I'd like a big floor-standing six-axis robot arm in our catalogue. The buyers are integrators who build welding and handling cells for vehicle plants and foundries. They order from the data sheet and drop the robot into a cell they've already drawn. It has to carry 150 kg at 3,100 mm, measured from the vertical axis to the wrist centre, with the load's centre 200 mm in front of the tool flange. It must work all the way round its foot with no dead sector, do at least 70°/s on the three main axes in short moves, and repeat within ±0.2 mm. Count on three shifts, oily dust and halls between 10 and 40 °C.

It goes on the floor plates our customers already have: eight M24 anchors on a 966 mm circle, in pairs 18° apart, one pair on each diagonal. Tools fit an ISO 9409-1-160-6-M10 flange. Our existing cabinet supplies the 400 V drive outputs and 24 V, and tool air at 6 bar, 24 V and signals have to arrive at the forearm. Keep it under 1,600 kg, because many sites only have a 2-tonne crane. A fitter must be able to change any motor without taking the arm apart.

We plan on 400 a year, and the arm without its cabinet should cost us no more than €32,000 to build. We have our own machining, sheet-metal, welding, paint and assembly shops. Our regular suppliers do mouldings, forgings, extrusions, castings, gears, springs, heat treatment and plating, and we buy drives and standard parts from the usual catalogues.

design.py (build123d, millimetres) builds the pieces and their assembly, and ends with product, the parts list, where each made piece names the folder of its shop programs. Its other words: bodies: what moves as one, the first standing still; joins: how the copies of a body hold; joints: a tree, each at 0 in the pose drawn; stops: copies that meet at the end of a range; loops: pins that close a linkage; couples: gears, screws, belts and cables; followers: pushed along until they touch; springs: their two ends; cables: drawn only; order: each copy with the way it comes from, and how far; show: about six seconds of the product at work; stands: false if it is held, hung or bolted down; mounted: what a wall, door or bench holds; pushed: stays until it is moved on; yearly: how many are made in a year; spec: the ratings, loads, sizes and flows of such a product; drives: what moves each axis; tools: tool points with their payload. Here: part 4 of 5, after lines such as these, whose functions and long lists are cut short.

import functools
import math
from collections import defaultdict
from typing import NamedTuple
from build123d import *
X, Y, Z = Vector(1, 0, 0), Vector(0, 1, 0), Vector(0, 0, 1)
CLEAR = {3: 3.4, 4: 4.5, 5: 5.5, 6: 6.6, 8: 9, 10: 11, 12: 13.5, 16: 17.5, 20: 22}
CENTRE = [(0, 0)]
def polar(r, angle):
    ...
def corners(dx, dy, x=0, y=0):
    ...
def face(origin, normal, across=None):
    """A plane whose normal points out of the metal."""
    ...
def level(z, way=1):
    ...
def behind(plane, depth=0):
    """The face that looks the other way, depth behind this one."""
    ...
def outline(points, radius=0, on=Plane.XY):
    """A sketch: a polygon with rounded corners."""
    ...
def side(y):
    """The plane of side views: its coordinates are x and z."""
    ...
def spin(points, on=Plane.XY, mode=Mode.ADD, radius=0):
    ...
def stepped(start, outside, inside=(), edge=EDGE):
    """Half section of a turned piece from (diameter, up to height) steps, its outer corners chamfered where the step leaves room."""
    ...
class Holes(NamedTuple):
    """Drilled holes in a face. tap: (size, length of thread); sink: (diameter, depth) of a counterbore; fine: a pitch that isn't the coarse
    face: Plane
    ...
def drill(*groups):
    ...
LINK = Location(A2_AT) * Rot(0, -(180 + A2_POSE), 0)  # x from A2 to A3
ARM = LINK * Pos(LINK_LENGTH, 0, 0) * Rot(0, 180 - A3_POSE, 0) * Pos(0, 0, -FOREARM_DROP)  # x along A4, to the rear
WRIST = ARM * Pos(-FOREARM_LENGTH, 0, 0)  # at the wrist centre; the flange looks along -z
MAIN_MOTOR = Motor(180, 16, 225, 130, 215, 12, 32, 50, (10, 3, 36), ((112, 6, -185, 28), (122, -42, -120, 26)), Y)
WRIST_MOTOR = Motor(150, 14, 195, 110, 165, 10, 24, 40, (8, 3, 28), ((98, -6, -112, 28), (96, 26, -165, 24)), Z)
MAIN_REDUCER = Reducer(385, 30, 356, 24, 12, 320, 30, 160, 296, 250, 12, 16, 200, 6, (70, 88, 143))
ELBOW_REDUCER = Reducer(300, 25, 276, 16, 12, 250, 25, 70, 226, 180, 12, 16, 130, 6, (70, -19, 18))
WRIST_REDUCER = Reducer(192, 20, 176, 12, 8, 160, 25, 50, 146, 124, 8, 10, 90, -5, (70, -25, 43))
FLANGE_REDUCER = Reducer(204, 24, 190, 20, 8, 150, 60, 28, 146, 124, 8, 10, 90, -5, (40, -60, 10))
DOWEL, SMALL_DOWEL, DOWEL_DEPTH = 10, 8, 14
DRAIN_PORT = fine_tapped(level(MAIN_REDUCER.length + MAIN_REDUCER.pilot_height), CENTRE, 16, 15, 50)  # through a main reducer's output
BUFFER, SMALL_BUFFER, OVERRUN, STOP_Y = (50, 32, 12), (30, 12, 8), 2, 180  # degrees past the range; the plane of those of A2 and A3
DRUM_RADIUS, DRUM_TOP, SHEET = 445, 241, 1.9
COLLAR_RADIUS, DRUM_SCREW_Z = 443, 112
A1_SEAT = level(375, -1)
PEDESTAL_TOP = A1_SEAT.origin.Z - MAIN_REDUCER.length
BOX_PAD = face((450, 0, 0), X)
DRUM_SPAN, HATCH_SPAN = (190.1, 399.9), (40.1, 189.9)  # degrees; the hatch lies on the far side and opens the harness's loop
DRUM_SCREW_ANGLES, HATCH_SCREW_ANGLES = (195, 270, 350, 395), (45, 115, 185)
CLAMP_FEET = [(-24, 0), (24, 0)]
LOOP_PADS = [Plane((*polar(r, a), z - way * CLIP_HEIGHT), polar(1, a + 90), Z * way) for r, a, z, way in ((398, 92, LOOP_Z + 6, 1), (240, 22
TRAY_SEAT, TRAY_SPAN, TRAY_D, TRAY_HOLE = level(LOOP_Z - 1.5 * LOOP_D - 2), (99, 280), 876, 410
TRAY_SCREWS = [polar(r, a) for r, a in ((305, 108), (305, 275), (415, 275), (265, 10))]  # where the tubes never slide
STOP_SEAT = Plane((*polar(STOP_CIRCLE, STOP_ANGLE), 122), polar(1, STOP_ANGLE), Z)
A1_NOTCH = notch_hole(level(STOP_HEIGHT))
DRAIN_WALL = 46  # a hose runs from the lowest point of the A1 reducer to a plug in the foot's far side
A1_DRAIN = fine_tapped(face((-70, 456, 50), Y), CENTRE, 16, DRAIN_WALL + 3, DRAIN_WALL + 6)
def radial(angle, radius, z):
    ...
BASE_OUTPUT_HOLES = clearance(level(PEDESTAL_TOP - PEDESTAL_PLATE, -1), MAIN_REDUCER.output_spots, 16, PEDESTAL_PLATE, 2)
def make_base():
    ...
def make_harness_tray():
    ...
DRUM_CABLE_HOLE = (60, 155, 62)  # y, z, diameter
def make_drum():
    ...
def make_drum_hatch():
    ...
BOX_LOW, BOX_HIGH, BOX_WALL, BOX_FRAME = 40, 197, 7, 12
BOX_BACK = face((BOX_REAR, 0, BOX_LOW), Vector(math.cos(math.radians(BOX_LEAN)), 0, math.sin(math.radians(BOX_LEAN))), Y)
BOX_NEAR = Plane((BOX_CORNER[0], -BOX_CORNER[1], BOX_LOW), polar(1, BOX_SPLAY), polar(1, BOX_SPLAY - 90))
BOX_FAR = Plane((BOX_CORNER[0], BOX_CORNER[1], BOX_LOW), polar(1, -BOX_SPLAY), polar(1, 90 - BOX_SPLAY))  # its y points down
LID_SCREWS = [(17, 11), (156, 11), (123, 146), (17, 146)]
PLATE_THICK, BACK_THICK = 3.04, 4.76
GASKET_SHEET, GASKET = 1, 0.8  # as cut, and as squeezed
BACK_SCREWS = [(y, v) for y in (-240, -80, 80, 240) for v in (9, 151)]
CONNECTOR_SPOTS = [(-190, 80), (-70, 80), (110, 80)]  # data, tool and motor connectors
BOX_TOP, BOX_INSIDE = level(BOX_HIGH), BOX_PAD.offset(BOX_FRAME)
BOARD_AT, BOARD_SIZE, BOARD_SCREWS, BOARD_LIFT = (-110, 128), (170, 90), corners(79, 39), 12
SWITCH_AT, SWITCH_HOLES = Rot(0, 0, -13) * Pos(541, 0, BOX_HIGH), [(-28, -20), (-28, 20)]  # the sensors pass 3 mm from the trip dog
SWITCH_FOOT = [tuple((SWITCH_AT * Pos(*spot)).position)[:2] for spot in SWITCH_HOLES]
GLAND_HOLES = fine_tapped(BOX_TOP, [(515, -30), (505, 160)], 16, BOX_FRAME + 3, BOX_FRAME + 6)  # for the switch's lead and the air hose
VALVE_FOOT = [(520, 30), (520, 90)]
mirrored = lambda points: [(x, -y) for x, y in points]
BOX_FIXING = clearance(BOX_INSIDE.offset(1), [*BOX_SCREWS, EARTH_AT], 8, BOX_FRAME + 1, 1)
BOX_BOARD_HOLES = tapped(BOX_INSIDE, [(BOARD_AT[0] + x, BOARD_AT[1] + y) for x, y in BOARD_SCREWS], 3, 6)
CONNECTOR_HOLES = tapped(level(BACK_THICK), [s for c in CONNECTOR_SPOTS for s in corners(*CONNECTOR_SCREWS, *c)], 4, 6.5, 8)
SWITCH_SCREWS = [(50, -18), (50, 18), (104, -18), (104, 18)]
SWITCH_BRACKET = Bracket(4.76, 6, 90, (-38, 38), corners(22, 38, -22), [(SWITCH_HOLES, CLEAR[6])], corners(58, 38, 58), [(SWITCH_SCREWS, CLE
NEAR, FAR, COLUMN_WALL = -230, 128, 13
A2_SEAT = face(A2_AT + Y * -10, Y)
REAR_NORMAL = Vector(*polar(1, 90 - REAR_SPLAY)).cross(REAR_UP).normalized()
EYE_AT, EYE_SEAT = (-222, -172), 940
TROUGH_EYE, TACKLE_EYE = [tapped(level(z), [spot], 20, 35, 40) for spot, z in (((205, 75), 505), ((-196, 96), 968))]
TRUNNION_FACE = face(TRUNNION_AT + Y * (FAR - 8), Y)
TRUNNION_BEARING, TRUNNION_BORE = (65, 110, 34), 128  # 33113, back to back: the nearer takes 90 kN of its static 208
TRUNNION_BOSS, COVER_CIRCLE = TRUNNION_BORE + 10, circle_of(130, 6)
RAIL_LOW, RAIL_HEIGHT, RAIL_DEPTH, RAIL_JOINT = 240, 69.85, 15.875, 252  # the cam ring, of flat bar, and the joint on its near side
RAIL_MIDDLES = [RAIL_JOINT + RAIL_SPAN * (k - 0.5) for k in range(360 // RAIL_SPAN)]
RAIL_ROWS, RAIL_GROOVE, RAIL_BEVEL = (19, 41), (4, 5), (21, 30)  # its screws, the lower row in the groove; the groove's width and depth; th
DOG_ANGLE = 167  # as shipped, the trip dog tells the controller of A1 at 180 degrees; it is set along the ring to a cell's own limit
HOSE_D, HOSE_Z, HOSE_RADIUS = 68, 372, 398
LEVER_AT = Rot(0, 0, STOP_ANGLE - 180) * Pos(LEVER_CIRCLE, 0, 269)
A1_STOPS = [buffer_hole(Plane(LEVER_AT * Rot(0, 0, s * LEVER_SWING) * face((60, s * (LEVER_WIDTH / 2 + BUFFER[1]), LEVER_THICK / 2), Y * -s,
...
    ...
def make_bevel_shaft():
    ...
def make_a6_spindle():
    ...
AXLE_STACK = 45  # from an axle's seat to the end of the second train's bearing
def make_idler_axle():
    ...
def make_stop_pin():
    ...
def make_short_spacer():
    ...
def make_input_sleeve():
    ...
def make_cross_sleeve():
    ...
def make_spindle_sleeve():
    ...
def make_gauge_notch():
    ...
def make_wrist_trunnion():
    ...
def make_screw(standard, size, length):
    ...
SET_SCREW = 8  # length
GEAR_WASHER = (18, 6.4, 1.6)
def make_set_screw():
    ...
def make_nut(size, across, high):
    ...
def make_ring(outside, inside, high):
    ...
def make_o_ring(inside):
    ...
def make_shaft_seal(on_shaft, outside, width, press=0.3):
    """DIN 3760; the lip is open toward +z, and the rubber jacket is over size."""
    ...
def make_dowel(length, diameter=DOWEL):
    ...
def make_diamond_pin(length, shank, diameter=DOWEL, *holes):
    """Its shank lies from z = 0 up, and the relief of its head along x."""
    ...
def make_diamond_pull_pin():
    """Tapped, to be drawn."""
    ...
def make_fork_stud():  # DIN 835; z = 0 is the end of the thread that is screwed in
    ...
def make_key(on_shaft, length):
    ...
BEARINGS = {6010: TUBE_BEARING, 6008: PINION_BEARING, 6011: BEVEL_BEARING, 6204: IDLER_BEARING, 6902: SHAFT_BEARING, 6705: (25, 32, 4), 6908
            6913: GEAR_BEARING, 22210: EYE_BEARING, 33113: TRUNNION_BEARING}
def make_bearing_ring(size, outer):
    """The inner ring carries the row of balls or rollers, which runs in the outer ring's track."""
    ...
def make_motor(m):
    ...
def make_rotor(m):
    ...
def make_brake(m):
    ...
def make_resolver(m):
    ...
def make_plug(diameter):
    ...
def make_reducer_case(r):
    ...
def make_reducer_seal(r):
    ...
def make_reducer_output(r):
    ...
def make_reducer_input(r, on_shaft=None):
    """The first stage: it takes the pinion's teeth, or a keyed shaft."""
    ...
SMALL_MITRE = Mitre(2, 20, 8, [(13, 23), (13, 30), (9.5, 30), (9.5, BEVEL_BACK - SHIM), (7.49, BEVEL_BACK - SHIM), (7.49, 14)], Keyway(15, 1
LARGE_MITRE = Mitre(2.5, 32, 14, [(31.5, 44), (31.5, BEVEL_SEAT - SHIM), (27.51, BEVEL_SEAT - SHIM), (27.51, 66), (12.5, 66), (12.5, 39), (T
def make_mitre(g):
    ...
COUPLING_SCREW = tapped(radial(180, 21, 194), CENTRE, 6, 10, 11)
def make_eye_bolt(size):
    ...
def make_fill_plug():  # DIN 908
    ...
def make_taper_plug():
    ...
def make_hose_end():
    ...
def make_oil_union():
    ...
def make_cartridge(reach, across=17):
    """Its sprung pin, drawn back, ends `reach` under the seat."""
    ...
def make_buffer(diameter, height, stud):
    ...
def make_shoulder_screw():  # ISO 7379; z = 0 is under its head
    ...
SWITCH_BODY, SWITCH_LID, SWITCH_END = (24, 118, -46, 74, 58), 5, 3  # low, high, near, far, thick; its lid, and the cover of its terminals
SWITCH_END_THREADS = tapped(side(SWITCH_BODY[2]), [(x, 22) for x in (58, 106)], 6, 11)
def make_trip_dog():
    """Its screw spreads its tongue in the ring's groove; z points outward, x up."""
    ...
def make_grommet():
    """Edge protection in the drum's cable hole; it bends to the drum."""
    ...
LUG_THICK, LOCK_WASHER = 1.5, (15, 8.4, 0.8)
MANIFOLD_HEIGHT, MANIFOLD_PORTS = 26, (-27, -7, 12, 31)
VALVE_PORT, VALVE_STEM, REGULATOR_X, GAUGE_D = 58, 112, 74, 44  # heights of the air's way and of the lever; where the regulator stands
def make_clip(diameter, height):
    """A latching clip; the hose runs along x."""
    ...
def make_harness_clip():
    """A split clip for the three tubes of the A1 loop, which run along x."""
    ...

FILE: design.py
CAP_THREAD = 6


def make_thread_cap(size):
    with BuildPart() as p:
        spin(stepped(-CAP_THREAD, [(size, 0), (size + 6, 2)]))
        extrude(outline(corners(size / 2, 0.8), on=level(2)), -1.2, mode=Mode.SUBTRACT)
    return p.part


def make_cable_clip():
    """Saddle for the harness in the link arm's channel."""
    with BuildPart() as p:
        extrude(outline(corners(10, 25), 3), 118)
        extrude(outline(corners(11, 22.5), on=level(10)), 104, mode=Mode.SUBTRACT)
        drill(Holes(level(118), CENTRE, 15, 6), Holes(level(10), CENTRE, CLEAR[8], 10.1))
    return p.part


# ---------------------------------------------------------------- where each copy sits, and the order of assembly

PLACES, BODIES, JOINS, FASTENERS = defaultdict(list), defaultdict(list), [], {}
HOME = Location()


def copy_of(piece, body, place):
    PLACES[piece].append(place)
    name = f"{piece}-{len(PLACES[piece])}"
    BODIES[body].append(name)
    return name


def up(place):
    return Plane(place).z_dir


def join(how, first, *others):
    JOINS.extend([first, other, how] for other in others)


class Steps(list):
    def put(self, copies, way=None, travel=0, path=None, **more):
        step = {"put": [copies] if isinstance(copies, str) else list(copies), **more}
        if path:
            step["path"] = [list(move) for move in path]
        elif way is not None:
            step.update({"from": list(way), "travel": travel})
        self.append(step)
        return copies

    def add(self, piece, body, place, way=None, travel=0, **more):
        return self.put(copy_of(piece, body, place), way, travel, **more)

    def group(self, name, steps, way=None, travel=0, **more):
        self.append({"group": name, "steps": steps})
        self.put("@" + name, way, travel, **more)

    def screws(self, size, length, body, places, standard="ISO4762", travel=0, round_about=None, aside=40):
        piece = {"ISO4762": "Screw", "ISO7380": "Button screw", "ISO4017": "Bolt", "ISO10642": "Countersunk screw"}[standard] + f" M{size}x{length}"
        FASTENERS[piece] = (standard, size, length)
        ways = defaultdict(list)
        for place in places:
            ways[tuple(round(v, 6) for v in up(place))].append(copy_of(piece, body, place))
        for way, copies in ways.items():
            if round_about is None:
                self.put(copies, way, travel or length + 4)
                continue
            for name, place in zip(copies, places):  # laid into its notch from the side
                out = place.position - round_about.position
                self.put(name, path=[Vector(way) * (travel or length + 0.5), (out - Vector(way) * out.dot(Vector(way))).normalized() * aside])
        return [c for copies in ways.values() for c in copies]

    def bearing(self, number, place, inner_body, outer_body, way=None, travel=0, on=None, within=None):
        inner, outer = copy_of(f"Bearing {number} inner", inner_body, place), copy_of(f"Bearing {number} outer", outer_body, place)
        self.put([inner, outer], way, travel)
        for ring, seat in ((inner, on), (outer, within)):
            if seat:
                join("press", ring, seat)
        return inner, outer

    def key(self, seat, body, place):
        on_shaft, middle, length = seat
        return self.add(f"Key {KEYS[on_shaft][0]}x{length}", body, place * Pos(0, 0, middle), Plane(place).x_dir, 8)

    def dowels(self, body, on, spots, length, deep, way, diameter=DOWEL, spigot=True, travel=None):
        """Two pins in the face `on`. With no spigot at its origin the first is a round dowel, and is the joint's centre."""
        centre, pins = (0, 0) if spigot else spots[0], []
        for x, y in spots:
            kind = "Dowel" if (x, y) == centre else "Diamond pin"
            pins.append(copy_of(f"{kind} {diameter}x{length}", body, on * Pos(x, y, -deep) * Rot(0, 0, math.degrees(math.atan2(y - centre[1], x - centre[0])))))
        return self.put(pins, way, travel or length + 4)


def at(frame, holes, lift=0):
    return [frame * place * Pos(0, 0, lift) for place in holes.places()]


def spots_at(place, spots, z=0):
    return [place * Pos(x, y, z) for x, y in spots]


TURNED_OVER = Rot(180, 0, 0)
PLUGS = {}  # axis: where the power and resolver cables leave their plugs, and which way

def fit_motor(steps, axis, kind, body, place, turn=0, coupling=None):
    """A motor with its O-ring, screws and plugs. A main motor carries its pinion; a wrist motor's keyed shaft, or its coupling, slides into what stays in the arm."""
    m, rotor_body, aside = {"Main": MAIN_MOTOR, "Wrist": WRIST_MOTOR}[kind], axis + " rotor", Steps()
    stator = copy_of(f"{kind} motor", body, place)
    rotor = copy_of(f"{kind} motor rotor", rotor_body, place * Rot(0, 0, turn))
    aside.put([stator, rotor, copy_of(f"{kind} motor brake", body, place), copy_of(f"{kind} motor resolver", body, place)])
    aside.add(f"O-ring {m.o_ring[0]}", body, place * Pos(0, 0, m.o_ring[1]), up(place), 60)
    if kind == "Main" or coupling:
        piece, where, hole = ("Coupling", coupling, COUPLING_SCREW) if coupling else ("Input pinion", place, INPUT_PINION.set_screw)
        aside.add(piece, rotor_body, where, up(place), 60)
        seat = where * hole.face.offset(m.shaft / 2 + SET_SCREW + hole.face.origin.X).location
        aside.add("Set screw", rotor_body, seat, up(seat), 15)
    steps.group(axis + " motor", aside, -up(place), 560 if axis == "A1" else 360)
    steps.screws(m.screw, 35, body, spots_at(place * TURNED_OVER, m.spots, m.thick))
    PLUGS[axis] = []
    for x, y, z, d in m.sockets:
        plug = place * face(Vector(x, y, z) + m.plug_way * 14, m.plug_way).location * Pos(0, 0, 2)
        out = Plane(place).x_dir
        steps.add(f"Plug {d}", body, plug, path=[up(plug) * 7, *([out * (20 if PLUGS[axis] else 1), -up(place) * 300] if kind == "Main" else [out * 80])])
        PLUGS[axis].append(((plug * Pos(0, 0, 72)).position, up(plug)))
    DRIVES[axis] = [stator, rotor]


def reducer_with_ring(axis, kind, place, case_body, output_body, input_body, turn=0, clocked=0):
    """A reducer as it comes, with an O-ring stretched into the groove of its spigot."""
    inside, height = {"Main": MAIN_REDUCER, "Elbow": ELBOW_REDUCER, "Wrist": WRIST_REDUCER, "Flange": FLANGE_REDUCER}[kind].o_ring
    case, output = copy_of(f"{kind} reducer case", case_body, place), copy_of(f"{kind} reducer output", output_body, place * Rot(0, 0, clocked))
    first, aside = copy_of(f"{kind} reducer input", input_body, place * Rot(0, 0, turn)), Steps()
    UNITS[axis] = [first, case if axis == "A5" else output]
    aside.put([case, output, first, copy_of(f"{kind} reducer seal", case_body, place)])
    aside.add(f"O-ring {inside}", case_body, place * Pos(0, 0, height), in_place="opened")
    return aside


def fit_clip(steps, piece, body, place, length=20):
    steps.add(piece, body, place, up(place), 20)
    steps.screws(8, length, body, spots_at(place, CLAMP_FEET, 6), "ISO7380", 100)


def bolt_hub(holes):
    order.put([copy_of("Washer M16", "link arm", place) for place in at(LINK, holes)], Y, 10)
    order.screws(16, 60, "link arm", at(LINK, holes, HUB_WASHER[2]))


def fit_plugs(steps, piece, body, places, travel=30):
    return [steps.add(piece, body, place, up(place), travel) for place in places]


def fit_notch(steps, body, frame, hole, holder):
    join("press", holder, *fit_plugs(steps, "Gauge notch", body, at(frame, hole), 10))


def fit_earth(body, place, *turns, screw="Earth screw"):
    """Ring lugs on bare metal, turned so far, under a lock washer and a screw of their own."""
    LUGS[body] = [place * Pos(0, 0, k * LUG_THICK) * Rot(0, 0, turn) for k, turn in enumerate(turns)]
    top = len(turns) * LUG_THICK
    for piece, where in [*[("Earth lug", lug) for lug in LUGS[body]], ("Lock washer", place * Pos(0, 0, top)), (screw, place * Pos(0, 0, top + LOCK_WASHER[2]))]:
        order.add(piece, body, where, up(place), 34)


def fit_buffers(steps, body, frame, stops):
    return fit_plugs(steps, "Buffer", body, [place for stop in stops for place in at(frame, stop)], 18)


DRIVES, UNITS, LUGS = {}, {}, {}
order = Steps()

# Every screw and the rod end's stud go in with thread-locking sealant, which also closes the tapped holes that open into a gear room.
# Each reducer, the rear gears, the fork's mitre gears and its spur trains have a closed room with plugs, filled two thirds with fluid grease
# (4 kg in forearm and wrist); their metal joints that have no O-ring or gasket are laid in flange sealant.

# base and column
order.add("Base", "base", HOME)
order.add("Drum", "base", HOME, Z, 150)
order.screws(6, 12, "base", [radial(a, DRUM_RADIUS, DRUM_SCREW_Z).location for a in DRUM_SCREW_ANGLES], "ISO7380")
order.add("Grommet", "base", HOME, in_place="opened")
fit_clip(order, "Harness clip", "base", LOOP_PADS[0].location)
join("press", order.add("Stop pin", "base", STOP_SEAT.location, Z, 90), "Base-1")
fit_notch(order, "base", STOP_SEAT.location, A1_NOTCH, "Stop pin-1")
order.add("Harness tray", "base", TRAY_SEAT.location, Z, 150)
order.screws(6, 12, "base", spots_at(TRAY_SEAT.location, TRAY_SCREWS, SHEET), "ISO7380")
join("press", "Base-1", *order.dowels("base", level(PEDESTAL_TOP).location, MAIN_REDUCER.dowel_spots, 24, 12, Z))
column = Steps()
column.add("Column", "column", HOME)
fit_clip(column, "Harness clip", "column", LOOP_PADS[1].location)
a1_buffers = fit_buffers(column, "column", HOME, A1_STOPS)
column.add("Stop lever", "stop lever", LEVER_AT, -Z, 45)
column.add("Shoulder screw", "column", LEVER_AT * TURNED_OVER, -Z, 75)
column.group("A1 reducer", reducer_with_ring("A1", "Main", A1_SEAT.location, "column", "base", "A1 rotor"), -Z, 200)
column.screws(12, 55, "column", spots_at(A1_SEAT.location, MAIN_REDUCER.case_spots, MAIN_REDUCER.thick))
order.group("column", column, Z, 140)
order.screws(16, 65, "base", at(HOME, BASE_OUTPUT_HOLES))
DRAIN_ENDS = [at(A1_SEAT.location, DRAIN_PORT)[0], behind(A1_DRAIN.face, DRAIN_WALL).location]
fit_plugs(order, "Hose end", "base", DRAIN_ENDS)
fit_plugs(order, "Fill plug", "base", at(HOME, A1_DRAIN))
order.add("Drum hatch", "base", HOME, Vector(*polar(1, sum(HATCH_SPAN) / 2)), 400)
order.screws(6, 12, "base", [radial(a, DRUM_RADIUS, DRUM_SCREW_Z).location for a in HATCH_SCREW_ANGLES], "ISO7380")
order.put([copy_of("Fill plug", "column", place) for place in A1_PLUGS.places()], Z, 560)
fit_motor(order, "A1", "Main", "column", behind(A1_MOTOR_FACE).location)
for middle in RAIL_MIDDLES:
    rail = Pos(0, 0, RAIL_LOW) * Rot(0, 0, middle - 90)
    order.add("Cam rail", "column", rail, Vector(*polar(1, middle)), 160)
    order.screws(6, 25, "column", [place for holes in RAIL_HOLES for place in at(rail, holes)], "ISO10642")
DOG = radial(DOG_ANGLE, RAIL_OUTSIDE, RAIL_LOW + RAIL_ROWS[0])
join("clamp", order.add("Trip dog", "column", DOG.location, DOG.z_dir, 15), "Cam rail-1")
for on in CLAMP_FACES:
    fit_clip(order, "Hose clip", "column", on.location)
order.add("Eye bolt M20", "column", Pos(*EYE_AT, EYE_SEAT) * Rot(0, 0, 15), Z, 40)
order.add("Eye bolt M20", "column", at(HOME, TROUGH_EYE)[0], Z, 40)
fit_plugs(order, "Oil union", "column", at(HOME, A2_PLUGS), 160)
fit_plugs(order, "Zeroing cartridge", "column", at(HOME, A1_GAUGE))
fit_plugs(order, "Zeroing cartridge 58", "column", at(HOME, A2_GAUGE), 62)
fit_buffers(order, "column", HOME, A2_STOPS)
fit_plugs(order, "Thread cap M16", "column", at(HOME, PAD_HOLES)[2:])
fit_plugs(order, "Thread cap M8", "column", at(HOME, WALL_BOSS))
fit_earth("column", at(HOME, COLUMN_EARTH)[0], 0, 180)
join("glue", order.add("Rating plate", "column", side(NEAR).location * Pos(*PLATE_AT), -Y, 10), "Column-1")

# shoulder: the reducer's output turns with the link arm
def turned_with(seat, frame, hub):
    """Degrees from a reducer's case to its output, which is clocked by the link arm's hub."""
    return seat.x_dir.get_signed_angle(Plane(frame * hub.location).x_dir, seat.z_dir)


order.group("A2 reducer", reducer_with_ring("A2", "Main", A2_SEAT.location, "column", "link arm", "A2 rotor", clocked=turned_with(A2_SEAT, LINK, HUBS[0])), Y, 210)
order.screws(12, 55, "column", spots_at(A2_SEAT.location, MAIN_REDUCER.case_spots, MAIN_REDUCER.thick))
fit_plugs(order, "Fill plug", "link arm", at(A2_SEAT.location, DRAIN_PORT))
link = Steps()
link.add("Link arm", "link arm", LINK)
for hub, reducer in zip(HUBS, (MAIN_REDUCER, ELBOW_REDUCER)):
    join("press", "Link arm-1", *link.dowels("link arm", LINK * hub.location, reducer.dowel_spots, 24, 12, -Y))
PIN = LINK * face((PIN_AT[0], LINK_BACK + 2, PIN_AT[1]), Y).location
join("press", link.add("Balancer pin", "link arm", PIN, Y, 80), "Link arm-1")
link.add("Washer M16", "link arm", at(LINK, PIN_FIXING)[0], -Y, 25)
link.screws(16, 80, "link arm", at(LINK, PIN_FIXING, HUB_WASHER[2]), travel=100)
fit_notch(link, "link arm", LINK, A2_NOTCH, "Link arm-1")
order.group("link arm", link, Y, 60)
bolt_hub(HUB_HOLES[0])
fit_motor(order, "A2", "Main", "column", behind(A2_MOTOR_FACE).location)

# elbow
ALONG = Plane(ARM).x_dir  # along the forearm, to the rear
ELBOW = ARM * A3_SEAT.location
arm = Steps()
arm.add("Arm housing", "arm", ARM)
join("press", arm.add("Pinion seal", "arm", ARM * A3_SEAL_SEAT.location, Y, 110), "Arm housing-1")
fit_notch(arm, "arm", ARM, A3_NOTCH, "Arm housing-1")
arm.group("A3 reducer", reducer_with_ring("A3", "Elbow", ELBOW, "arm", "link arm", "A3 rotor", -A3_MOTOR_TURN, turned_with(Plane(ELBOW), LINK, HUBS[1])), Y, 90)
arm.screws(12, 45, "arm", spots_at(ELBOW, ELBOW_REDUCER.case_spots, ELBOW_REDUCER.thick))
fit_buffers(arm, "arm", ARM, A3_STOPS)
fit_plugs(arm, "Fill plug", "arm", [place for holes in ARM_PLUGS for place in at(ARM, holes)])
order.group("arm", arm, -Y, 60)
bolt_hub(HUB_HOLES[1])
fit_motor(order, "A3", "Main", "arm", ARM * behind(A3_MOTOR_FACE).location)
EXTENDED = ARM * ARM_NOSE.location
join("press", "Arm housing-1", *order.dowels("arm", EXTENDED, ARM_DOWELS, 24, 12, -ALONG))
order.add("Extension", "arm", EXTENDED, -ALONG, 20)
order.screws(8, 25, "arm", spots_at(EXTENDED, ARM_JOINT, EXTENSION_FLANGE), round_about=EXTENDED)

# wrist: the swivel with the A5 and A6 reducers
DOWN = -up(WRIST)
A5_REDUCER, A6_REDUCER = WRIST * A5_SEAT.location, WRIST * A6_SEAT.location
ACROSS = WRIST * face((0, 0, 0), Y).location  # z along A5
HALF_SMALL, HALF_LARGE = 180 / SMALL_MITRE.count, 180 / LARGE_MITRE.count  # half a tooth
A6_LINE = WRIST * face((0, 0, 0), -Z).location * Rot(0, 0, HALF_SMALL)
swivel, spindle = Steps(), Steps()
swivel.add("Swivel", "swivel", WRIST)
swivel.bearing(6010, WRIST * behind(SWIVEL_NEAR).location, "fork", "swivel", -Y, 25, within="Swivel-1")
fit_notch(swivel, "swivel", WRIST, A5_NOTCH, "Swivel-1")
a6_spindle = spindle.add("A6 spindle", "A6 input", A6_LINE)
spindle.bearing(6902, A6_LINE * Pos(0, 0, SPINDLE_SEAT), "A6 input", "swivel", DOWN, 140, a6_spindle)
spindle.add("Shim 15", "A6 input", A6_LINE * Pos(0, 0, BEVEL_BACK - SHIM), -DOWN, 25)
for seat in BEVEL_KEYS:
    spindle.key(seat, "A6 input", A6_LINE)
swivel.group("A6 spindle", spindle, DOWN, 170)
a6_mitre = swivel.add("Small mitre gear", "A6 input", A6_LINE, path=[-DOWN * 20, Y * 100])
join("press", a6_mitre, a6_spindle)
swivel.add("Spindle sleeve", "swivel", A6_LINE, DOWN, 135)
swivel.group("A6 reducer", reducer_with_ring("A6", "Flange", A6_REDUCER, "swivel", "flange", "A6 input", HALF_SMALL), DOWN, 90)
swivel.screws(8, 25, "swivel", spots_at(A6_REDUCER * TURNED_OVER, FLANGE_REDUCER.case_spots, SWIVEL_FLANGE), round_about=WRIST)
FLANGE = A6_REDUCER * Pos(0, 0, FLANGE_REDUCER.length)
flange = Steps()
flange.add("Tool flange", "flange", FLANGE)
join("press", "Tool flange-1", *flange.dowels("flange", FLANGE * TURNED_OVER, FLANGE_REDUCER.dowel_spots, 24, 12, -DOWN))
swivel.group("flange", flange, DOWN, 20)
swivel.screws(10, 35, "flange", at(FLANGE, FLANGE_FIXING))
join("press", "Swivel-1", *swivel.dowels("swivel", A5_REDUCER, WRIST_REDUCER.case_dowels, 24, 12, Y, SMALL_DOWEL))
swivel.group("A5 reducer", reducer_with_ring("A5", "Wrist", A5_REDUCER, "swivel", "fork", "A5 input"), Y, 40)
swivel.screws(8, 40, "swivel", spots_at(A5_REDUCER, WRIST_REDUCER.case_spots, WRIST_REDUCER.thick))
fit_plugs(swivel, "Fill plug", "swivel", at(WRIST, SWIVEL_PLUG))
fit_plugs(swivel, "Taper plug", "swivel", at(WRIST, SWIVEL_DRAIN))
swivel.add("Slim zeroing cartridge", "swivel", at(WRIST, SWIVEL_GAUGE)[0], path=[-DOWN * 38, Y * 40])

# wrist: the fork and its two gear trains
wrist = Steps()
wrist.add("Fork", "fork", WRIST)
fit_plugs(wrist, "Small buffer", "fork", [place for stop in A5_STOPS for place in at(WRIST, stop)])
fit_plugs(wrist, "Fill plug", "fork", [place for plug in FORK_PLUGS for place in at(WRIST, plug)])
wrist.group("swivel", swivel, -ALONG, 220)
GEAR_FACE = WRIST * FORK_GEAR_FACE.location
join("press", "Fork-1", *wrist.dowels("fork", GEAR_FACE * TURNED_OVER, mirrored(WRIST_REDUCER.dowel_spots), 28, -2, Y))
wrist.screws(10, 30, "fork", at(WRIST, A5_OUTPUT_HOLES))
wrist.add("Wrist trunnion", "fork", WRIST * behind(FORK_CAP_FACE).location, -Y, 75)
wrist.add("Wrist cap", "fork", WRIST * FORK_CAP_FACE.location, -Y, 10)
wrist.screws(8, 20, "fork", at(WRIST * FORK_CAP_FACE.location, CAP_HOLES))
fit_plugs(wrist, "Zeroing cartridge 58", "fork", at(WRIST, FORK_GAUGE), 65)


def large_mitre(body, line):
    """With its shim and bearing. line: z from the apex."""
    steps = Steps()
    large = steps.add("Large mitre gear", body, line)
    steps.add("Shim 55", body, line * Pos(0, 0, BEVEL_SEAT - SHIM), up(line), 25)
    steps.bearing(6011, line * Pos(0, 0, BEVEL_SEAT), body, "fork", up(line), 25, large, "Fork-1")
    return steps, large


def small_mitre(piece, body, place, seat, line, outer_body, hub, wheel):
    """A shaft with its front bearing, shim and mitre gear, all pressed on from that end against its shoulder. The bearing is first pressed into
    the wheel round the shaft, whose steps are hub."""
    steps, way = Steps(), -up(line)
    stem = steps.add(piece, body, place)
    inner, _ = hub.bearing(6902, line * Pos(0, 0, BEVEL_BACK), body, outer_body, way, 30, within=wheel)
    steps.group(body + " hub", hub, way, 160)
    steps.add("Shim 15", body, line * Pos(0, 0, BEVEL_BACK - SHIM), way, 25)
    steps.key(seat, body, place)
    small = steps.add("Small mitre gear", body, line, way, 25)
    join("press", stem, inner, small)
    return steps, small


CROSS = ACROSS * Pos(CROSS_X, 0, 0)
hub, cross_large = large_mitre("A5 cross", CROSS)
nest, cross_small = small_mitre("Bevel shaft", "A6 cross", CROSS, BEVEL_KEYS[0], CROSS, "A5 cross", hub, cross_large)
wrist.group("cross mitres", nest, Y, 130)
wrist.add("Cross sleeve", "fork", CROSS * Pos(0, 0, BEVEL_SEAT + BEVEL_BEARING[2]), Y, 125)
cross_ring, _ = wrist.bearing(6011, CROSS * Pos(0, 0, FORK_FAR - BEVEL_BEARING[2]), "A5 cross", "fork", Y, 80, within="Fork-1")
wrist.add("Bearing retainer", "fork", CROSS * Pos(0, 0, FORK_FAR), Y, 60)
wrist.screws(5, 12, "fork", spots_at(CROSS, RETAINER_SPOTS, FORK_FAR + PLATE_THICK), "ISO7380")
hollow = Steps()
cross_gear = hollow.add("Cross gear", "A5 cross", CROSS)
hollow.key(CROSS_GEAR.seat, "A5 cross", CROSS)
wrist.group("cross gear", hollow, Y, 150)
join("press", cross_gear, cross_large, cross_ring)
wrist.bearing(6902, CROSS * Pos(0, 0, SHAFT_SEATS[1]), "A6 cross", "A5 cross", Y, 35, within=cross_gear)
hollow = Steps()
a5_input = hollow.add("A5 input gear", "A5 input", ACROSS)
hollow.key(A5_INPUT_GEAR.seat, "A5 input", ACROSS)
nest, pivot_mitre = small_mitre("Bevel shaft", "A6 pivot", ACROSS, BEVEL_KEYS[0], ACROSS, "A5 input", hollow, a5_input)
nest.bearing(6902, ACROSS * Pos(0, 0, SHAFT_SEATS[1]), "A6 pivot", "A5 input", Y, 35, within=a5_input)
wrist.group("A5 input", nest, Y, 125)
join("press", a5_input, UNITS["A5"][0])


def fit_idler(steps, piece, body, holder, place, way):
    idler = Steps()
    wheel = idler.add(piece, body, place)
    idler.bearing(6204, place, holder, body, -up(place), 20, within=wheel)
    steps.group(body, idler, way, 150)
    return wheel


AXLE = ACROSS * Pos(*AXLE_AT, FORK_FAR)
HALF_WRIST = Rot(0, 0, 180 / WRIST_TEETH)
join("press", wrist.add("Idler axle", "fork", AXLE, Y, 50), "Fork-1")
a5_idler = fit_idler(wrist, "Wrist idler", "A5 wrist idler", "fork", AXLE * Pos(0, 0, WRIST_PLANES[0] - FORK_FAR) * HALF_WRIST, Y)
wrist.add("Short spacer", "fork", AXLE * Pos(0, 0, AXLE_COLLAR[1] + IDLER_BEARING[2]), Y, 50)
a6_idler = fit_idler(wrist, "Wrist idler", "A6 wrist idler", "fork", AXLE * Pos(0, 0, WRIST_PLANES[1] - FORK_FAR) * HALF_WRIST, Y)
wrist.add("Short spacer", "fork", AXLE * Pos(0, 0, AXLE_STACK), Y, 25)
a6_gears = []
for body, line in (("A6 cross", CROSS), ("A6 pivot", ACROSS)):  # they slide on, and a screw draws gear and bearing against the shaft's shoulder
    wrist.key(BEVEL_KEYS[1], body, line)
    a6_gears.append(wrist.add("A6 gear", body, line, Y, 30))
    wrist.add("Gear washer", body, line * Pos(0, 0, A6_GEAR.teeth.high), Y, 10)
    wrist.screws(6, 12, body, [line * Pos(0, 0, A6_GEAR.teeth.high + GEAR_WASHER[2])], "ISO7380")
COVER = GEAR_FACE * Pos(0, 0, GASKET)
join("press", "Fork-1", *wrist.dowels("fork", GEAR_FACE, COVER_DOWELS, 16, 8, Y, COVER_DOWEL, spigot=False))
wrist.add("Cover gasket", "fork", GEAR_FACE, Y, 70)
wrist.add("Gear cover", "fork", COVER, Y, 70)
wrist.screws(6, 20, "fork", at(COVER, COVER_FIXING))
fit_plugs(wrist, "Fill plug", "fork", at(COVER, COVER_PLUG))

# wrist: the long shafts and the A4 reducer
LINE = ARM * face((0, 0, 0), X, Z).location  # z along the forearm, x up
A6_ROD, A5_TUBE, APEX_AT = LINE * Rot(0, 0, HALF_SMALL), LINE * Rot(0, 0, HALF_LARGE), Pos(0, 0, APEX)
hub, a5_first = large_mitre("A5 shaft", A5_TUBE * APEX_AT)
nest, a6_first = small_mitre("A6 shaft", "A6 rotor", A6_ROD, A6_SHAFT.seats[0], A6_ROD * APEX_AT, "A5 shaft", hub, a5_first)
for z in WHIRL_BUSHES:
    join("glue", nest.add("Whirl bush", "A6 rotor", LINE * Pos(0, 0, z), ALONG, A6_SHAFT.outside[-1][1] - z + 5), "A6 shaft-1")
sleeve = Steps()
a5_shaft = sleeve.add("A5 shaft", "A5 shaft", A5_TUBE)
sleeve.key(A5_SHAFT.seats[0], "A5 shaft", A5_TUBE)
sleeve.bearing(6705, LINE * Pos(0, 0, STEADY), "A5 shaft", "A4 shaft", ALONG, 1000, a5_shaft)
nest.group("A5 shaft", sleeve, ALONG, 1470)
join("press", a5_shaft, a5_first)
wrist.group("long shafts", nest, ALONG, 180)
wrist.add("Input sleeve", "fork", LINE * Pos(0, 0, APEX + BEVEL_SEAT + BEVEL_BEARING[2]), ALONG, 1440)
A4_REDUCER = WRIST * face(A4_SEAT.origin, -X, Z).location
HOUSING = ARM * face((ARM_FRONT - EXTENSION, 0, 0), -X).location
RING = A4_REDUCER * Pos(0, 0, WRIST_REDUCER.length)
join("press", "Extension-1", *order.dowels("arm", HOUSING, ARM_DOWELS, 24, 12, -ALONG))
plate = Steps()
plate.add("Seal plate", "arm", HOUSING)
plate.add(f"O-ring {SEAL_PLATE_RING[0]}", "arm", HOUSING * Pos(0, 0, SEAL_PLATE_RING[1]), in_place="opened")
join("press", plate.add("A4 seal", "arm", HOUSING * Pos(0, 0, SEAL_PLATE_FACE - A4_SEAL[2]), -ALONG, 15), "Seal plate-1")
order.group("seal plate", plate, -ALONG, 30)
order.add("Wrist housing", "arm", HOUSING, -ALONG, 25)
fit_plugs(order, "Taper plug", "arm", [HOUSING * on.location for on in A4_PORTS])
order.screws(8, 80, "arm", at(HOUSING, HOUSING_FIXING), travel=175)
A4_TUBE = A5_TUBE  # the teeth of their two gears stand in line, and the A4 idler slides through the one into the other
neck, sleeve, ring = reducer_with_ring("A4", "Wrist", A4_REDUCER, "arm", "fork", "A4 shaft", -HALF_LARGE), Steps(), Steps()
a4_shaft = sleeve.add("A4 shaft", "A4 shaft", A4_TUBE)
sleeve.key(A4_SHAFT.seats[0], "A4 shaft", A4_TUBE)
neck.group("A4 shaft", sleeve, ALONG, 80)
join("press", a4_shaft, UNITS["A4"][0])
join("press", "Wrist housing-1", *order.dowels("arm", A4_REDUCER, WRIST_REDUCER.case_dowels, 24, 12, -ALONG, SMALL_DOWEL, travel=140))
order.group("A4 reducer", neck, -ALONG, 1260)
order.screws(8, 40, "arm", spots_at(A4_REDUCER, WRIST_REDUCER.case_spots, WRIST_REDUCER.thick), travel=150)
ring.add("Output ring", "fork", RING)
fit_notch(ring, "fork", RING, A4_NOTCH, "Output ring-1")
join("press", "Output ring-1", *ring.dowels("fork", RING * RING_PINS.face.location, RING_PINS.spots, 24, 12, -ALONG))
join("press", "Output ring-1", *ring.dowels("fork", RING * TURNED_OVER, WRIST_REDUCER.dowel_spots, 24, 12, ALONG))
order.group("output ring", ring, -ALONG, 95)
order.screws(10, 110, "fork", at(RING, RING_FIXING), travel=125)
GUARD = HOUSING * GAUGE_FACE.location
order.add("Gauge guard", "arm", GUARD, up(GUARD), 10)
fit_plugs(order, "Zeroing cartridge 40", "arm", [GUARD * Pos(0, 0, 2)], 55)
order.put([copy_of("Fork stud", "fork", place) for place in spots_at(RING, FORK_JOINT, RING_LENGTH)], -ALONG, 20)
order.group("wrist", wrist, -ALONG, 1340)

for x, y in FORK_JOINT:  # each nut is laid into the groove from the side
    nut = WRIST * behind(FORK_TAIL, FORK_FLANGE).location * Pos(x, y) * Rot(0, 0, math.degrees(math.atan2(y, x)) - 90)
    order.add("Fork nut", "fork", nut, path=[-ALONG * (FORK_STUD[1] - FORK_FLANGE + 0.5), Plane(nut).y_dir * 40])

# rear gears and wrist motors
BULK = BULKHEAD.origin.X
join("press", order.add("Bulkhead seal", "arm", ARM * BULKHEAD_SEAL_MOUTH.offset(-BULKHEAD_SEAL[2]).location, ALONG, 125), "Arm housing-1")
RETAINER = ARM * GEAR_RECESS.face.offset(PROUD).location
# The two gears are nested on the bench press, each ring backed by an anvil: the 6908's inner ring through the A4 gear's bore.
# The 6913 shuts the retainer in. The nest slides onto both shafts' keys, and is pushed home by the retainer, which bears on the outer ring.
hub, nest = Steps(), Steps()
a4_gear = hub.add("A4 gear", "A4 shaft", A4_TUBE)
nested_ring, _ = hub.bearing(6908, A5_TUBE * Pos(0, 0, NESTED_SEAT), "A5 shaft", "A4 shaft", ALONG, 25, within=a4_gear)
hub.add("Gear retainer", "arm", RETAINER, -ALONG, 25)
hub.bearing(6913, A4_TUBE * Pos(0, 0, GEAR_FACE_X - GEAR_BEARING[2]), "A4 shaft", "arm", -ALONG, 25, a4_gear, "Arm housing-1")
join("press", nested_ring, nest.add("A5 gear", "A5 shaft", A5_TUBE))
nest.group("A4 gear", hub, -ALONG, 25)
order.key(A4_SHAFT.seats[1], "A4 shaft", A4_TUBE)
order.key(A5_SHAFT.seats[1], "A5 shaft", A5_TUBE)
order.group("rear gears", nest, ALONG, 115)
order.screws(5, 12, "arm", spots_at(RETAINER, GEAR_RETAINER_SPOTS, PLATE_THICK), "ISO7380", 105)
rear_idlers = {}
for axis, sign, plane in (("A4", 1, REAR_PLANES[0]), ("A5", -1, REAR_PLANES[1])):
    axle = LINE * Pos(sign * WRIST_MOTOR_PITCH / 2, 0, BULK)
    join("press", order.add("Rear idler axle", "arm", axle, ALONG, 120), "Arm housing-1")
    if axis == "A5":
        join("press", order.add("Rod seal", "A5 shaft", A5_TUBE * Pos(0, 0, ROD_SEAL_SEAT), ALONG, 60), "A5 gear-1")
        order.key(A6_SHAFT.seats[1], "A6 rotor", A6_ROD)
        order.add("Long spacer", "arm", axle * Pos(0, 0, AXLE_COLLAR[1]), ALONG, 100)
    rear_idlers[axis] = fit_idler(order, "Rear idler", axis + " rear idler", "arm", axle * Pos(0, 0, plane + GEAR_WIDTH - BULK) * TURNED_OVER, ALONG)
    if axis == "A4":
        order.add("Long spacer", "arm", axle * Pos(0, 0, AXLE_COLLAR[1] + IDLER_BEARING[2]), ALONG, 100)
    order.add("End spacer", "arm", axle * Pos(0, 0, AXLE_STACK), ALONG, 65)
PLATE = ARM * ARM_TAIL.location * Pos(0, 0, GASKET)
MOTOR_TURNS = {"A4": 90 - 180 / REAR_TEETH, "A6": 90 - HALF_SMALL, "A5": 90 - 180 / REAR_TEETH}
MOTOR_PLACES = {axis: ARM * face((MOTOR_X, 0, z), -X, -Y).location for axis, (_, z) in zip(MOTOR_TURNS, MOTOR_SPOTS)}
on_motor = lambda axis: MOTOR_PLACES[axis] * Rot(0, 0, MOTOR_TURNS[axis]) * Pos(0, 0, MOTOR_X) * TURNED_OVER
pinions = {}
for axis in ("A4", "A5"):
    pinion = Steps()
    pinions[axis] = pinion.add("Wrist pinion", axis + " rotor", on_motor(axis))
    pinion.bearing(6008, on_motor(axis) * Pos(0, 0, WRIST_PINION.start), axis + " rotor", "arm", -ALONG, 25, pinions[axis], "Arm housing-1")
    order.group(axis + " pinion", pinion, ALONG, 120)
join("press", "Arm housing-1", *order.dowels("arm", ARM * ARM_TAIL.location, PLATE_DOWELS, 24, 12, ALONG, spigot=False))
order.add("Arm gasket", "arm", ARM * ARM_TAIL.location, ALONG, 20)
order.add("Motor plate", "arm", PLATE, ALONG, 20)
order.screws(8, 30, "arm", at(PLATE, MOTOR_PLATE_FIXING))
for axis, place in MOTOR_PLACES.items():
    fit_motor(order, axis, "Wrist", "arm", place, MOTOR_TURNS[axis], on_motor(axis) if axis == "A6" else None)
join("press", order.add("Inspection cap", "arm", ARM * INSPECTION.location, -Y, 25), "Arm housing-1")
fit_plugs(order, "Zeroing cartridge", "link arm", at(LINK, A3_GAUGE), 150)
fit_earth("link arm", at(LINK, LINK_EARTH)[0], 90, -90)
fit_earth("arm", at(ARM, ARM_EARTH)[0], 180)

# counterbalance
for k, piece in enumerate(("Shoulder cover", "Elbow cover")):
    cover = LINK * HUB_COVER_HOLES[k].face.location
    order.add(piece, "link arm", cover, Y, 50)
    order.screws(6, 12, "link arm", spots_at(cover, HUB_COVER_SPOTS[k], SHEET), "ISO7380")
for place in at(LINK, CLIP_HOLES):
    order.add("Cable clip", "link arm", place, Y, 85)
    order.screws(8, 25, "link arm", [place * Pos(0, 0, 10)], travel=140)
CAN = Plane(BALANCER_PIVOT, Y.cross(BALANCER_WAY), BALANCER_WAY).location
PIVOT = TRUNNION_FACE.location
order.bearing(33113, PIVOT * Pos(0, 0, -TRUNNION_BORE), "canister", "column", Y, 145, within="Column-1")
for piece, body in (("Trunnion spacer", "column"), ("Cone spacer", "canister")):
    order.add(piece, body, PIVOT * Pos(0, 0, TRUNNION_BEARING[2] - TRUNNION_BORE), Y, 110)
order.bearing(33113, PIVOT * TURNED_OVER, "canister", "column", Y, 50, within="Column-1")
order.add("Bearing cover", "column", PIVOT, Y, 15)
order.screws(6, 16, "column", at(PIVOT, BEARING_COVER_HOLES))
join("press", order.add("Trunnion seal", "column", PIVOT * Pos(0, 0, COVER_THICK - TRUNNION_SEAL[2]), Y, 15), "Bearing cover-1")
balancer, guide, rod, eye = Steps(), Steps(), Steps(), Steps()
balancer.add("Canister", "canister", CAN)
guide_tube = guide.add("Guide tube", "canister", CAN)
for start, wiper, sign in zip(BUSH_STARTS, (BUSH_STARTS[0], GUIDE_ENDS[1] - WIPER_SEAT + WIPER[2]), (-1, 1)):  # the grooves lie at the side, and both lips look to the rear
    join("press", guide_tube, guide.add("Rod bush", "canister", CAN * Pos(0, 0, start) * Rot(0, 0, 90), BALANCER_WAY * sign, 65),
         guide.add("Rod wiper", "canister", CAN * Pos(0, 0, wiper) * TURNED_OVER, BALANCER_WAY * sign, 12))
balancer.group("guide", guide, BALANCER_WAY, 290)
join("press", guide_tube, "Canister-1")
fit_plugs(balancer, "Grease nipple", "canister", at(CAN, GUIDE_NIPPLE))
for name, (z, _) in SPRING_SEATS.items():
    balancer.add(name, "canister", CAN * Pos(0, 0, z), -BALANCER_WAY, 600)
ROD = CAN * Pos(0, 0, ROD_START)
rod.add("Pull rod", "pull rod", ROD)
rod.add("Spring plate", "pull rod", ROD, -BALANCER_WAY, 30)
rod.screws(20, 50, "pull rod", [ROD * Pos(0, 0, -18) * TURNED_OVER])
balancer.group("pull rod", rod, -BALANCER_WAY, 720)
balancer.add("Stud", "pull rod", ROD * Pos(0, 0, ROD_LENGTH - STUD[1]), BALANCER_WAY, 45)
EYE = Plane(BALANCER_PIN_AT, -BALANCER_WAY, Y).location
eye.add("Rod end", "pull rod", EYE)
eye.bearing(22210, EYE * Pos(0, 0, -EYE_BEARING[2] / 2), "link arm", "pull rod", Y, 35, within="Rod end-1")
eye.add("Bearing retainer", "pull rod", EYE * EYE_FACE.location, Y, 10)
eye.screws(5, 12, "pull rod", spots_at(EYE * EYE_FACE.location, RETAINER_SPOTS, PLATE_THICK), "ISO7380")
balancer.group("rod end", eye, BALANCER_WAY, 45)
CAN_END = CAN * CAN_TAIL.location
balancer.add("Canister lid", "canister", CAN_END, -BALANCER_WAY, 20)
balancer.screws(10, 40, "canister", at(CAN_END, CAN_LID_HOLES), "ISO4017")
STUB = CAN * CAN_PAD.location
balancer.add("Trunnion", "canister", STUB, -Y, 15)
balancer.screws(12, 25, "canister", at(STUB, TRUNNION_FIXING))
balancer.add("Eye bolt M10", "canister", CAN * CAN_EYE.face.location, up(CAN * CAN_EYE.face.location), 20)
order.group("counterbalance", balancer, Y, 160)
order.add("Support ring", "link arm", PIN * Pos(0, 0, PIN_END - SUPPORT_RING[2]), Y, 10)
for body, place in (("canister", STUB * Pos(0, 0, JOURNAL + TRUNNION_BORE)), ("link arm", PIN * Pos(0, 0, PIN_END))):
    order.add("End plate", body, place, path=[up(place) * 45, Z * 400])
    order.screws(16, 35, body, [place * Pos(0, 0, 9)], travel=45, round_about=Pos(0, 0, -100) * place, aside=400)
CAP = behind(TRUNNION_FACE, TRUNNION_BOSS).location
join("press", order.add("Trunnion cap", "column", CAP, path=[-Y * 40, Z * 400]), "Column-1")
order.add("Grease nipple", "column", at(CAP, NIPPLE_HOLE)[0], path=[-Y * 15, Z * 400])
fit_plugs(order, "Fill plug", "canister", at(CAN_END, JACK_HOLE))

# junction box, board and range switch
box = Steps()
box.add("Junction box", "base", HOME)
join("press", box.add("Harness seal", "base", BOX_PAD.location * Pos(*DRUM_CABLE_HOLE[:2], 1), -X, 20), "Junction box-1")
order.group("junction box", box, X, 60)
*box_screws, EARTH = at(HOME, BOX_FIXING)
order.screws(8, 25, "base", box_screws)
fit_earth("base", EARTH, 0, -90, screw="Screw M8x30")
SWITCH_SOCKET, AIR_GLAND = at(HOME, GLAND_HOLES)
SWITCH_SOCKET *= Rot(0, 0, -20)
order.put([copy_of("Angled plug", "base", SWITCH_SOCKET), copy_of("Cable gland", "base", AIR_GLAND)], Z, 15)
order.put([copy_of("Standoff", "base", place) for place in at(HOME, BOX_BOARD_HOLES)], X, 15)
BOARD = BOX_INSIDE.location * Pos(*BOARD_AT, BOARD_LIFT)
order.add("Resolver board", "base", BOARD, X, 130)
order.screws(3, 6, "base", spots_at(BOARD, BOARD_SCREWS, 1.6))
for place, way in ((BOX_NEAR.location, 1), (BOX_FAR.location * TURNED_OVER, -1)):
    out = up(place) * way
    order.add("Lid gasket", "base", place * Pos(0, 0, 0 if way > 0 else -GASKET_SHEET), out, 10)
    order.add("Box lid", "base", place * Pos(0, 0, GASKET if way > 0 else -GASKET - PLATE_THICK), out, 10)
order.screws(5, 12, "base", spots_at(BOX_NEAR.location, LID_SCREWS, GASKET + PLATE_THICK) + spots_at(BOX_FAR.location, mirrored(LID_SCREWS), GASKET + PLATE_THICK), "ISO7380")
BACK = BOX_BACK.location * Pos(0, 0, GASKET)
order.add("Plate gasket", "base", BOX_BACK.location, up(BACK), 10)
order.add("Connector plate", "base", BACK, up(BACK), 10)
order.screws(5, 12, "base", spots_at(BACK, BACK_SCREWS, BACK_THICK), "ISO7380")
order.put([copy_of("Heavy connector", "base", place) for place in spots_at(BACK, CONNECTOR_SPOTS, BACK_THICK)], up(BACK), 25)
order.screws(4, 8, "base", at(BACK, CONNECTOR_HOLES, 4))
SWITCH_LEG = SWITCH_AT * SWITCH_BRACKET.leg
order.add("Switch bracket", "base", SWITCH_AT, Z, 20)
order.screws(6, 16, "base", spots_at(BOX_TOP.location, SWITCH_FOOT, SWITCH_BRACKET.thick), "ISO7380")
SWITCH = SWITCH_LEG * Pos(0, 0, SWITCH_BRACKET.thick)
switch = Steps()
switch.put([copy_of(piece, "base", SWITCH) for piece in ("Range switch", "Switch lid", "Switch cover")])
switch.screws(6, 12, "base", at(SWITCH, SWITCH_END_THREADS, SWITCH_END), "ISO7380")
order.group("range switch", switch, Z, 150)
order.screws(6, 16, "base", spots_at(SWITCH_LEG * TURNED_OVER, SWITCH_SCREWS))
VALVE = Pos(VALVE_FOOT[0][0], 60, BOX_HIGH)
REGULATOR = VALVE * Pos(REGULATOR_X, 0, VALVE_PORT)
order.put([copy_of("Air valve", "base", VALVE), copy_of("Valve lever", "base", VALVE * Pos(0, 0, VALVE_STEM)), copy_of("Regulator knob", "base", REGULATOR * Pos(0, 0, 34)),
           copy_of("Air gauge", "base", REGULATOR * side(-32).location)], Z, 20)
order.screws(6, 16, "base", spots_at(BOX_TOP.location, VALVE_FOOT, 6))

# hose, rear cover and tool supply
order.add("Rear cover", "column", REAR_COVER_AT, (REAR_NORMAL - Y).normalized(), 60)
order.screws(6, 12, "column", spots_at(REAR_FACE.location, mirrored(REAR_COVER.first_holes[0][0]), SHEET)
             + spots_at(REAR_SIDE.location, mirrored(REAR_COVER.second_holes[0][0]), SHEET), "ISO7380")
join("clamp", order.add("Corrugated hose", "column", HOME, in_place="threaded"), "Hose clip-1", "Hose clip-2")
fit_clip(order, "Sleeve clip", "arm", ARM * SLEEVE_CLIP.location, 16)
order.add("Sleeve band", "arm", ARM * BAND_PAD.location, up(ARM * BAND_PAD.location), 8)
order.screws(6, 12, "arm", [ARM * BAND_PAD.location * Pos(0, 0, BAND_THICK)], "ISO7380")
fit_plugs(order, "Thread cap M10", "arm", [ARM * on.location for on in ARM_SIDE_BOSSES[:-1]], 8)
order.add("Air manifold", "arm", ARM * MANIFOLD.location, up(ARM), 20)
order.screws(6, 30, "arm", spots_at(ARM * MANIFOLD.location, MANIFOLD_SCREWS, MANIFOLD_HEIGHT - 6))
DRESS = ARM * face(DRESS_PAD.origin - X * 26, -Y, -X).location
DRESS_LEG = DRESS * DRESS_BRACKET.leg
order.add("Dress bracket", "arm", DRESS, -Y, 20)
order.screws(8, 20, "arm", spots_at(ARM * DRESS_PAD.location, DRESS_SCREWS, DRESS_BRACKET.thick))
FITTINGS = [place * TURNED_OVER for place in spots_at(DRESS_LEG, DRESS_FITTINGS)]
order.put([copy_of("Bulkhead fitting", "arm", place) for place in FITTINGS], -ALONG, 60)
order.add("Hose socket", "arm", DRESS_LEG * Pos(*DRESS_SOCKET) * TURNED_OVER, path=[-ALONG * 20, DOWN * 150])
order.put([copy_of("Thin nut M16", "arm", place) for place in spots_at(DRESS_LEG, DRESS_FITTINGS + [DRESS_SOCKET], DRESS_BRACKET.thick)], ALONG, 55)
SOCKET = ARM * CONNECTOR_PAD.location
order.put([copy_of("Tool connector base", "arm", SOCKET), copy_of("Tool connector hood", "arm", SOCKET * Pos(0, 0, 42))], up(SOCKET), 50)
order.screws(8, 20, "arm", spots_at(SOCKET, CONNECTOR_FOOT, 6), travel=21)

def copies(name, piece):
    return [place * piece for place in PLACES[name]]


if __name__ == "__main__":
    assembly = Compound(children=[
        *copies("Base", make_base()),  # Base
        *copies("Drum", make_drum()),  # Drum
        *copies("Button screw M6x12", make_screw("ISO7380", 6, 12)),  # Button screw M6x12
        *copies("Grommet", make_grommet()),  # Grommet
        *copies("Harness clip", make_harness_clip()),  # Harness clip
        *copies("Harness tray", make_harness_tray()),  # Harness tray
        *copies("Stop pin", make_stop_pin()),  # Stop pin
        *copies("Button screw M8x20", make_screw("ISO7380", 8, 20)),  # Button screw M8x20
        *copies("Dowel 10x24", make_dowel(24)),  # Dowel 10x24
        *copies("Diamond pin 10x24", make_diamond_pin(24, 12)),  # Diamond pin 10x24
        *copies("Column", make_column()),  # Column
        *copies("Main reducer case", make_reducer_case(MAIN_REDUCER)),  # Main reducer case
        *copies("Main reducer output", make_reducer_output(MAIN_REDUCER)),  # Main reducer output
        *copies("Main reducer input", make_reducer_input(MAIN_REDUCER)),  # Main reducer input
        *copies("Main reducer seal", make_reducer_seal(MAIN_REDUCER)),  # Main reducer seal
        *copies("O-ring 315", make_o_ring(315)),  # O-ring 315
        *copies("Screw M12x55", make_screw("ISO4762", 12, 55)),  # Screw M12x55
        *copies("Screw M16x65", make_screw("ISO4762", 16, 65)),  # Screw M16x65
        *copies("Drum hatch", make_drum_hatch()),  # Drum hatch
        *copies("Fill plug", make_fill_plug()),  # Fill plug
        *copies("Hose end", make_hose_end()),  # Hose end
        *copies("Oil union", make_oil_union()),  # Oil union
        *copies("Main motor", make_motor(MAIN_MOTOR)),  # Main motor
        *copies("Main motor rotor", make_rotor(MAIN_MOTOR)),  # Main motor rotor
        *copies("Main motor brake", make_brake(MAIN_MOTOR)),  # Main motor brake
        *copies("Main motor resolver", make_resolver(MAIN_MOTOR)),  # Main motor resolver
        *copies("O-ring 135", make_o_ring(135)),  # O-ring 135
        *copies("Input pinion", make_input_pinion()),  # Input pinion
        *copies("Set screw", make_set_screw()),  # Set screw
        *copies("Screw M12x35", make_screw("ISO4762", 12, 35)),  # Screw M12x35
        *copies("Plug 28", make_plug(28)),  # Plug 28
        *copies("Plug 26", make_plug(26)),  # Plug 26
        *copies("Cam rail", make_cam_rail()),  # Cam rail
        *copies("Button screw M6x16", make_screw("ISO7380", 6, 16)),  # Button screw M6x16
        *copies("Countersunk screw M6x25", make_screw("ISO10642", 6, 25)),  # Countersunk screw M6x25
        *copies("Trip dog", make_trip_dog()),  # Trip dog
        *copies("Hose clip", make_clip(HOSE_D, HOSE_Z - CLAMP_FACES[0].origin.Z)),  # Hose clip
        *copies("Eye bolt M20", make_eye_bolt(20)),  # Eye bolt M20
        *copies("Zeroing cartridge", make_cartridge(20)),  # Zeroing cartridge
        *copies("Zeroing cartridge 40", make_cartridge(40)),  # Zeroing cartridge 40
        *copies("Zeroing cartridge 58", make_cartridge(58)),  # Zeroing cartridge 58
        *copies("Slim zeroing cartridge", make_cartridge(36, 12)),  # Slim zeroing cartridge
        *copies("Gauge notch", make_gauge_notch()),  # Gauge notch
        *copies("Buffer", make_buffer(*BUFFER)),  # Buffer
        *copies("Small buffer", make_buffer(*SMALL_BUFFER)),  # Small buffer
        *copies("Stop lever", make_stop_lever()),  # Stop lever
        *copies("Shoulder screw", make_shoulder_screw()),  # Shoulder screw
        *copies("Rating plate", make_rating_plate()),  # Rating plate
        *copies("Link arm", make_link_arm()),  # Link arm
        *copies("Balancer pin", make_balancer_pin()),  # Balancer pin
        *copies("Washer M16", make_ring(*HUB_WASHER)),  # Washer M16
        *copies("Screw M16x60", make_screw("ISO4762", 16, 60)),  # Screw M16x60
        *copies("Screw M16x80", make_screw("ISO4762", 16, 80)),  # Screw M16x80
        *copies("Arm housing", make_arm_housing()),  # Arm housing
        *copies("Pinion seal", make_shaft_seal(*PINION_SEAL)),  # Pinion seal
        *copies("Elbow reducer case", make_reducer_case(ELBOW_REDUCER)),  # Elbow reducer case
        *copies("Elbow reducer output", make_reducer_output(ELBOW_REDUCER)),  # Elbow reducer output
        *copies("Elbow reducer input", make_reducer_input(ELBOW_REDUCER)),  # Elbow reducer input
        *copies("Elbow reducer seal", make_reducer_seal(ELBOW_REDUCER)),  # Elbow reducer seal
        *copies("O-ring 245", make_o_ring(245)),  # O-ring 245
        *copies("Screw M12x45", make_screw("ISO4762", 12, 45)),  # Screw M12x45
        *copies("Extension", make_extension()),  # Extension
        *copies("Screw M8x25", make_screw("ISO4762", 8, 25)),  # Screw M8x25
        *copies("Swivel", make_swivel()),  # Swivel
        *copies("Bearing 6010 inner", make_bearing_ring(BEARINGS[6010], False)),  # Bearing 6010 inner
        *copies("Bearing 6010 outer", make_bearing_ring(BEARINGS[6010], True)),  # Bearing 6010 outer
        *copies("Bevel shaft", make_bevel_shaft()),  # Bevel shaft
        *copies("A6 spindle", make_a6_spindle()),  # A6 spindle
        *copies("Spindle sleeve", make_spindle_sleeve()),  # Spindle sleeve
        *copies("Shim 15", make_ring(19, 15.1, SHIM)),  # Shim 15
        *copies("Shim 55", make_ring(63, 55.1, SHIM)),  # Shim 55
        *copies("Bearing 6902 inner", make_bearing_ring(BEARINGS[6902], False)),  # Bearing 6902 inner
        *copies("Bearing 6902 outer", make_bearing_ring(BEARINGS[6902], True)),  # Bearing 6902 outer
        *copies("Key 5x16", make_key(15, 16)),  # Key 5x16
        *copies("Small mitre gear", make_mitre(SMALL_MITRE)),  # Small mitre gear
        *copies("Flange reducer case", make_reducer_case(FLANGE_REDUCER)),  # Flange reducer case
        *copies("Flange reducer output", make_reducer_output(FLANGE_REDUCER)),  # Flange reducer output
        *copies("Flange reducer input", make_reducer_input(FLANGE_REDUCER, 15)),  # Flange reducer input
        *copies("Flange reducer seal", make_reducer_seal(FLANGE_REDUCER)),  # Flange reducer seal
        *copies("O-ring 145", make_o_ring(145)),  # O-ring 145
        *copies("Screw M8x30", make_screw("ISO4762", 8, 30)),  # Screw M8x30
        *copies("Tool flange", make_tool_flange()),  # Tool flange
        *copies("Screw M10x35", make_screw("ISO4762", 10, 35)),  # Screw M10x35
        *copies("Wrist reducer case", make_reducer_case(WRIST_REDUCER)),  # Wrist reducer case
        *copies("Wrist reducer output", make_reducer_output(WRIST_REDUCER)),  # Wrist reducer output
        *copies("Wrist reducer input", make_reducer_input(WRIST_REDUCER, 50)),  # Wrist reducer input
        *copies("Wrist reducer seal", make_reducer_seal(WRIST_REDUCER)),  # Wrist reducer seal
        *copies("O-ring 155", make_o_ring(155)),  # O-ring 155
        *copies("Fork stud", make_fork_stud()),  # Fork stud
        *copies("Fork nut", make_nut(*FORK_NUT)),  # Fork nut
        *copies("Screw M8x40", make_screw("ISO4762", 8, 40)),  # Screw M8x40
        *copies("Diamond pin 8x24", make_diamond_pin(24, 12, SMALL_DOWEL)),  # Diamond pin 8x24
        *copies("Fork", make_fork()),  # Fork
        *copies("Diamond pin 10x28", make_diamond_pull_pin()),  # Diamond pin 10x28
        *copies("Screw M10x30", make_screw("ISO4762", 10, 30)),  # Screw M10x30
        *copies("Wrist trunnion", make_wrist_trunnion()),  # Wrist trunnion
        *copies("Wrist cap", make_wrist_cap()),  # Wrist cap
        *copies("Screw M8x20", make_screw("ISO4762", 8, 20)),  # Screw M8x20
        *copies("Large mitre gear", make_mitre(LARGE_MITRE)),  # Large mitre gear
        *copies("Bearing 6011 inner", make_bearing_ring(BEARINGS[6011], False)),  # Bearing 6011 inner
        *copies("Bearing 6011 outer", make_bearing_ring(BEARINGS[6011], True)),  # Bearing 6011 outer
        *copies("Cross sleeve", make_cross_sleeve()),  # Cross sleeve
        *copies("Bearing retainer", make_bearing_retainer()),  # Bearing retainer
        *copies("Button screw M5x12", make_screw("ISO7380", 5, 12)),  # Button screw M5x12
        *copies("Cross gear", make_cross_gear()),  # Cross gear
        *copies("Key 8x22", make_key(25, 22)),  # Key 8x22
        *copies("A5 input gear", make_a5_input_gear()),  # A5 input gear
        *copies("Key 14x40", make_key(50, 40)),  # Key 14x40
        *copies("Idler axle", make_idler_axle()),  # Idler axle
        *copies("Wrist idler", make_wrist_idler()),  # Wrist idler
        *copies("Bearing 6204 inner", make_bearing_ring(BEARINGS[6204], False)),  # Bearing 6204 inner
        *copies("Bearing 6204 outer", make_bearing_ring(BEARINGS[6204], True)),  # Bearing 6204 outer
        *copies("Short spacer", make_short_spacer()),  # Short spacer
        *copies("Button screw M8x16", make_screw("ISO7380", 8, 16)),  # Button screw M8x16
        *copies("A6 gear", make_a6_gear()),  # A6 gear
        *copies("Gear washer", make_ring(*GEAR_WASHER)),  # Gear washer
        *copies("Cover gasket", make_cover_gasket()),  # Cover gasket
        *copies("Dowel 6x16", make_dowel(16, COVER_DOWEL)),  # Dowel 6x16
        *copies("Diamond pin 6x16", make_diamond_pin(16, 8, COVER_DOWEL)),  # Diamond pin 6x16
        *copies("Gear cover", make_gear_cover()),  # Gear cover
        *copies("Screw M6x20", make_screw("ISO4762", 6, 20)),  # Screw M6x20
        *copies("A6 shaft", make_a6_shaft()),  # A6 shaft
        *copies("Whirl bush", make_ring(*WHIRL_BUSH)),  # Whirl bush
        *copies("A5 shaft", make_a5_shaft()),  # A5 shaft
        *copies("Input sleeve", make_input_sleeve()),  # Input sleeve
        *copies("Wrist housing", make_wrist_housing()),  # Wrist housing
        *copies("Seal plate", make_seal_plate()),  # Seal plate
        *copies("O-ring 160", make_o_ring(160)),  # O-ring 160
        *copies("A4 seal", make_shaft_seal(*A4_SEAL)),  # A4 seal
        *copies("Taper plug", make_taper_plug()),  # Taper plug
        *copies("Screw M8x80", make_screw("ISO4762", 8, 80)),  # Screw M8x80
        *copies("A4 shaft", make_a4_shaft()),  # A4 shaft
        *copies("Output ring", make_output_ring()),  # Output ring
        *copies("Screw M10x110", make_screw("ISO4762", 10, 110)),  # Screw M10x110
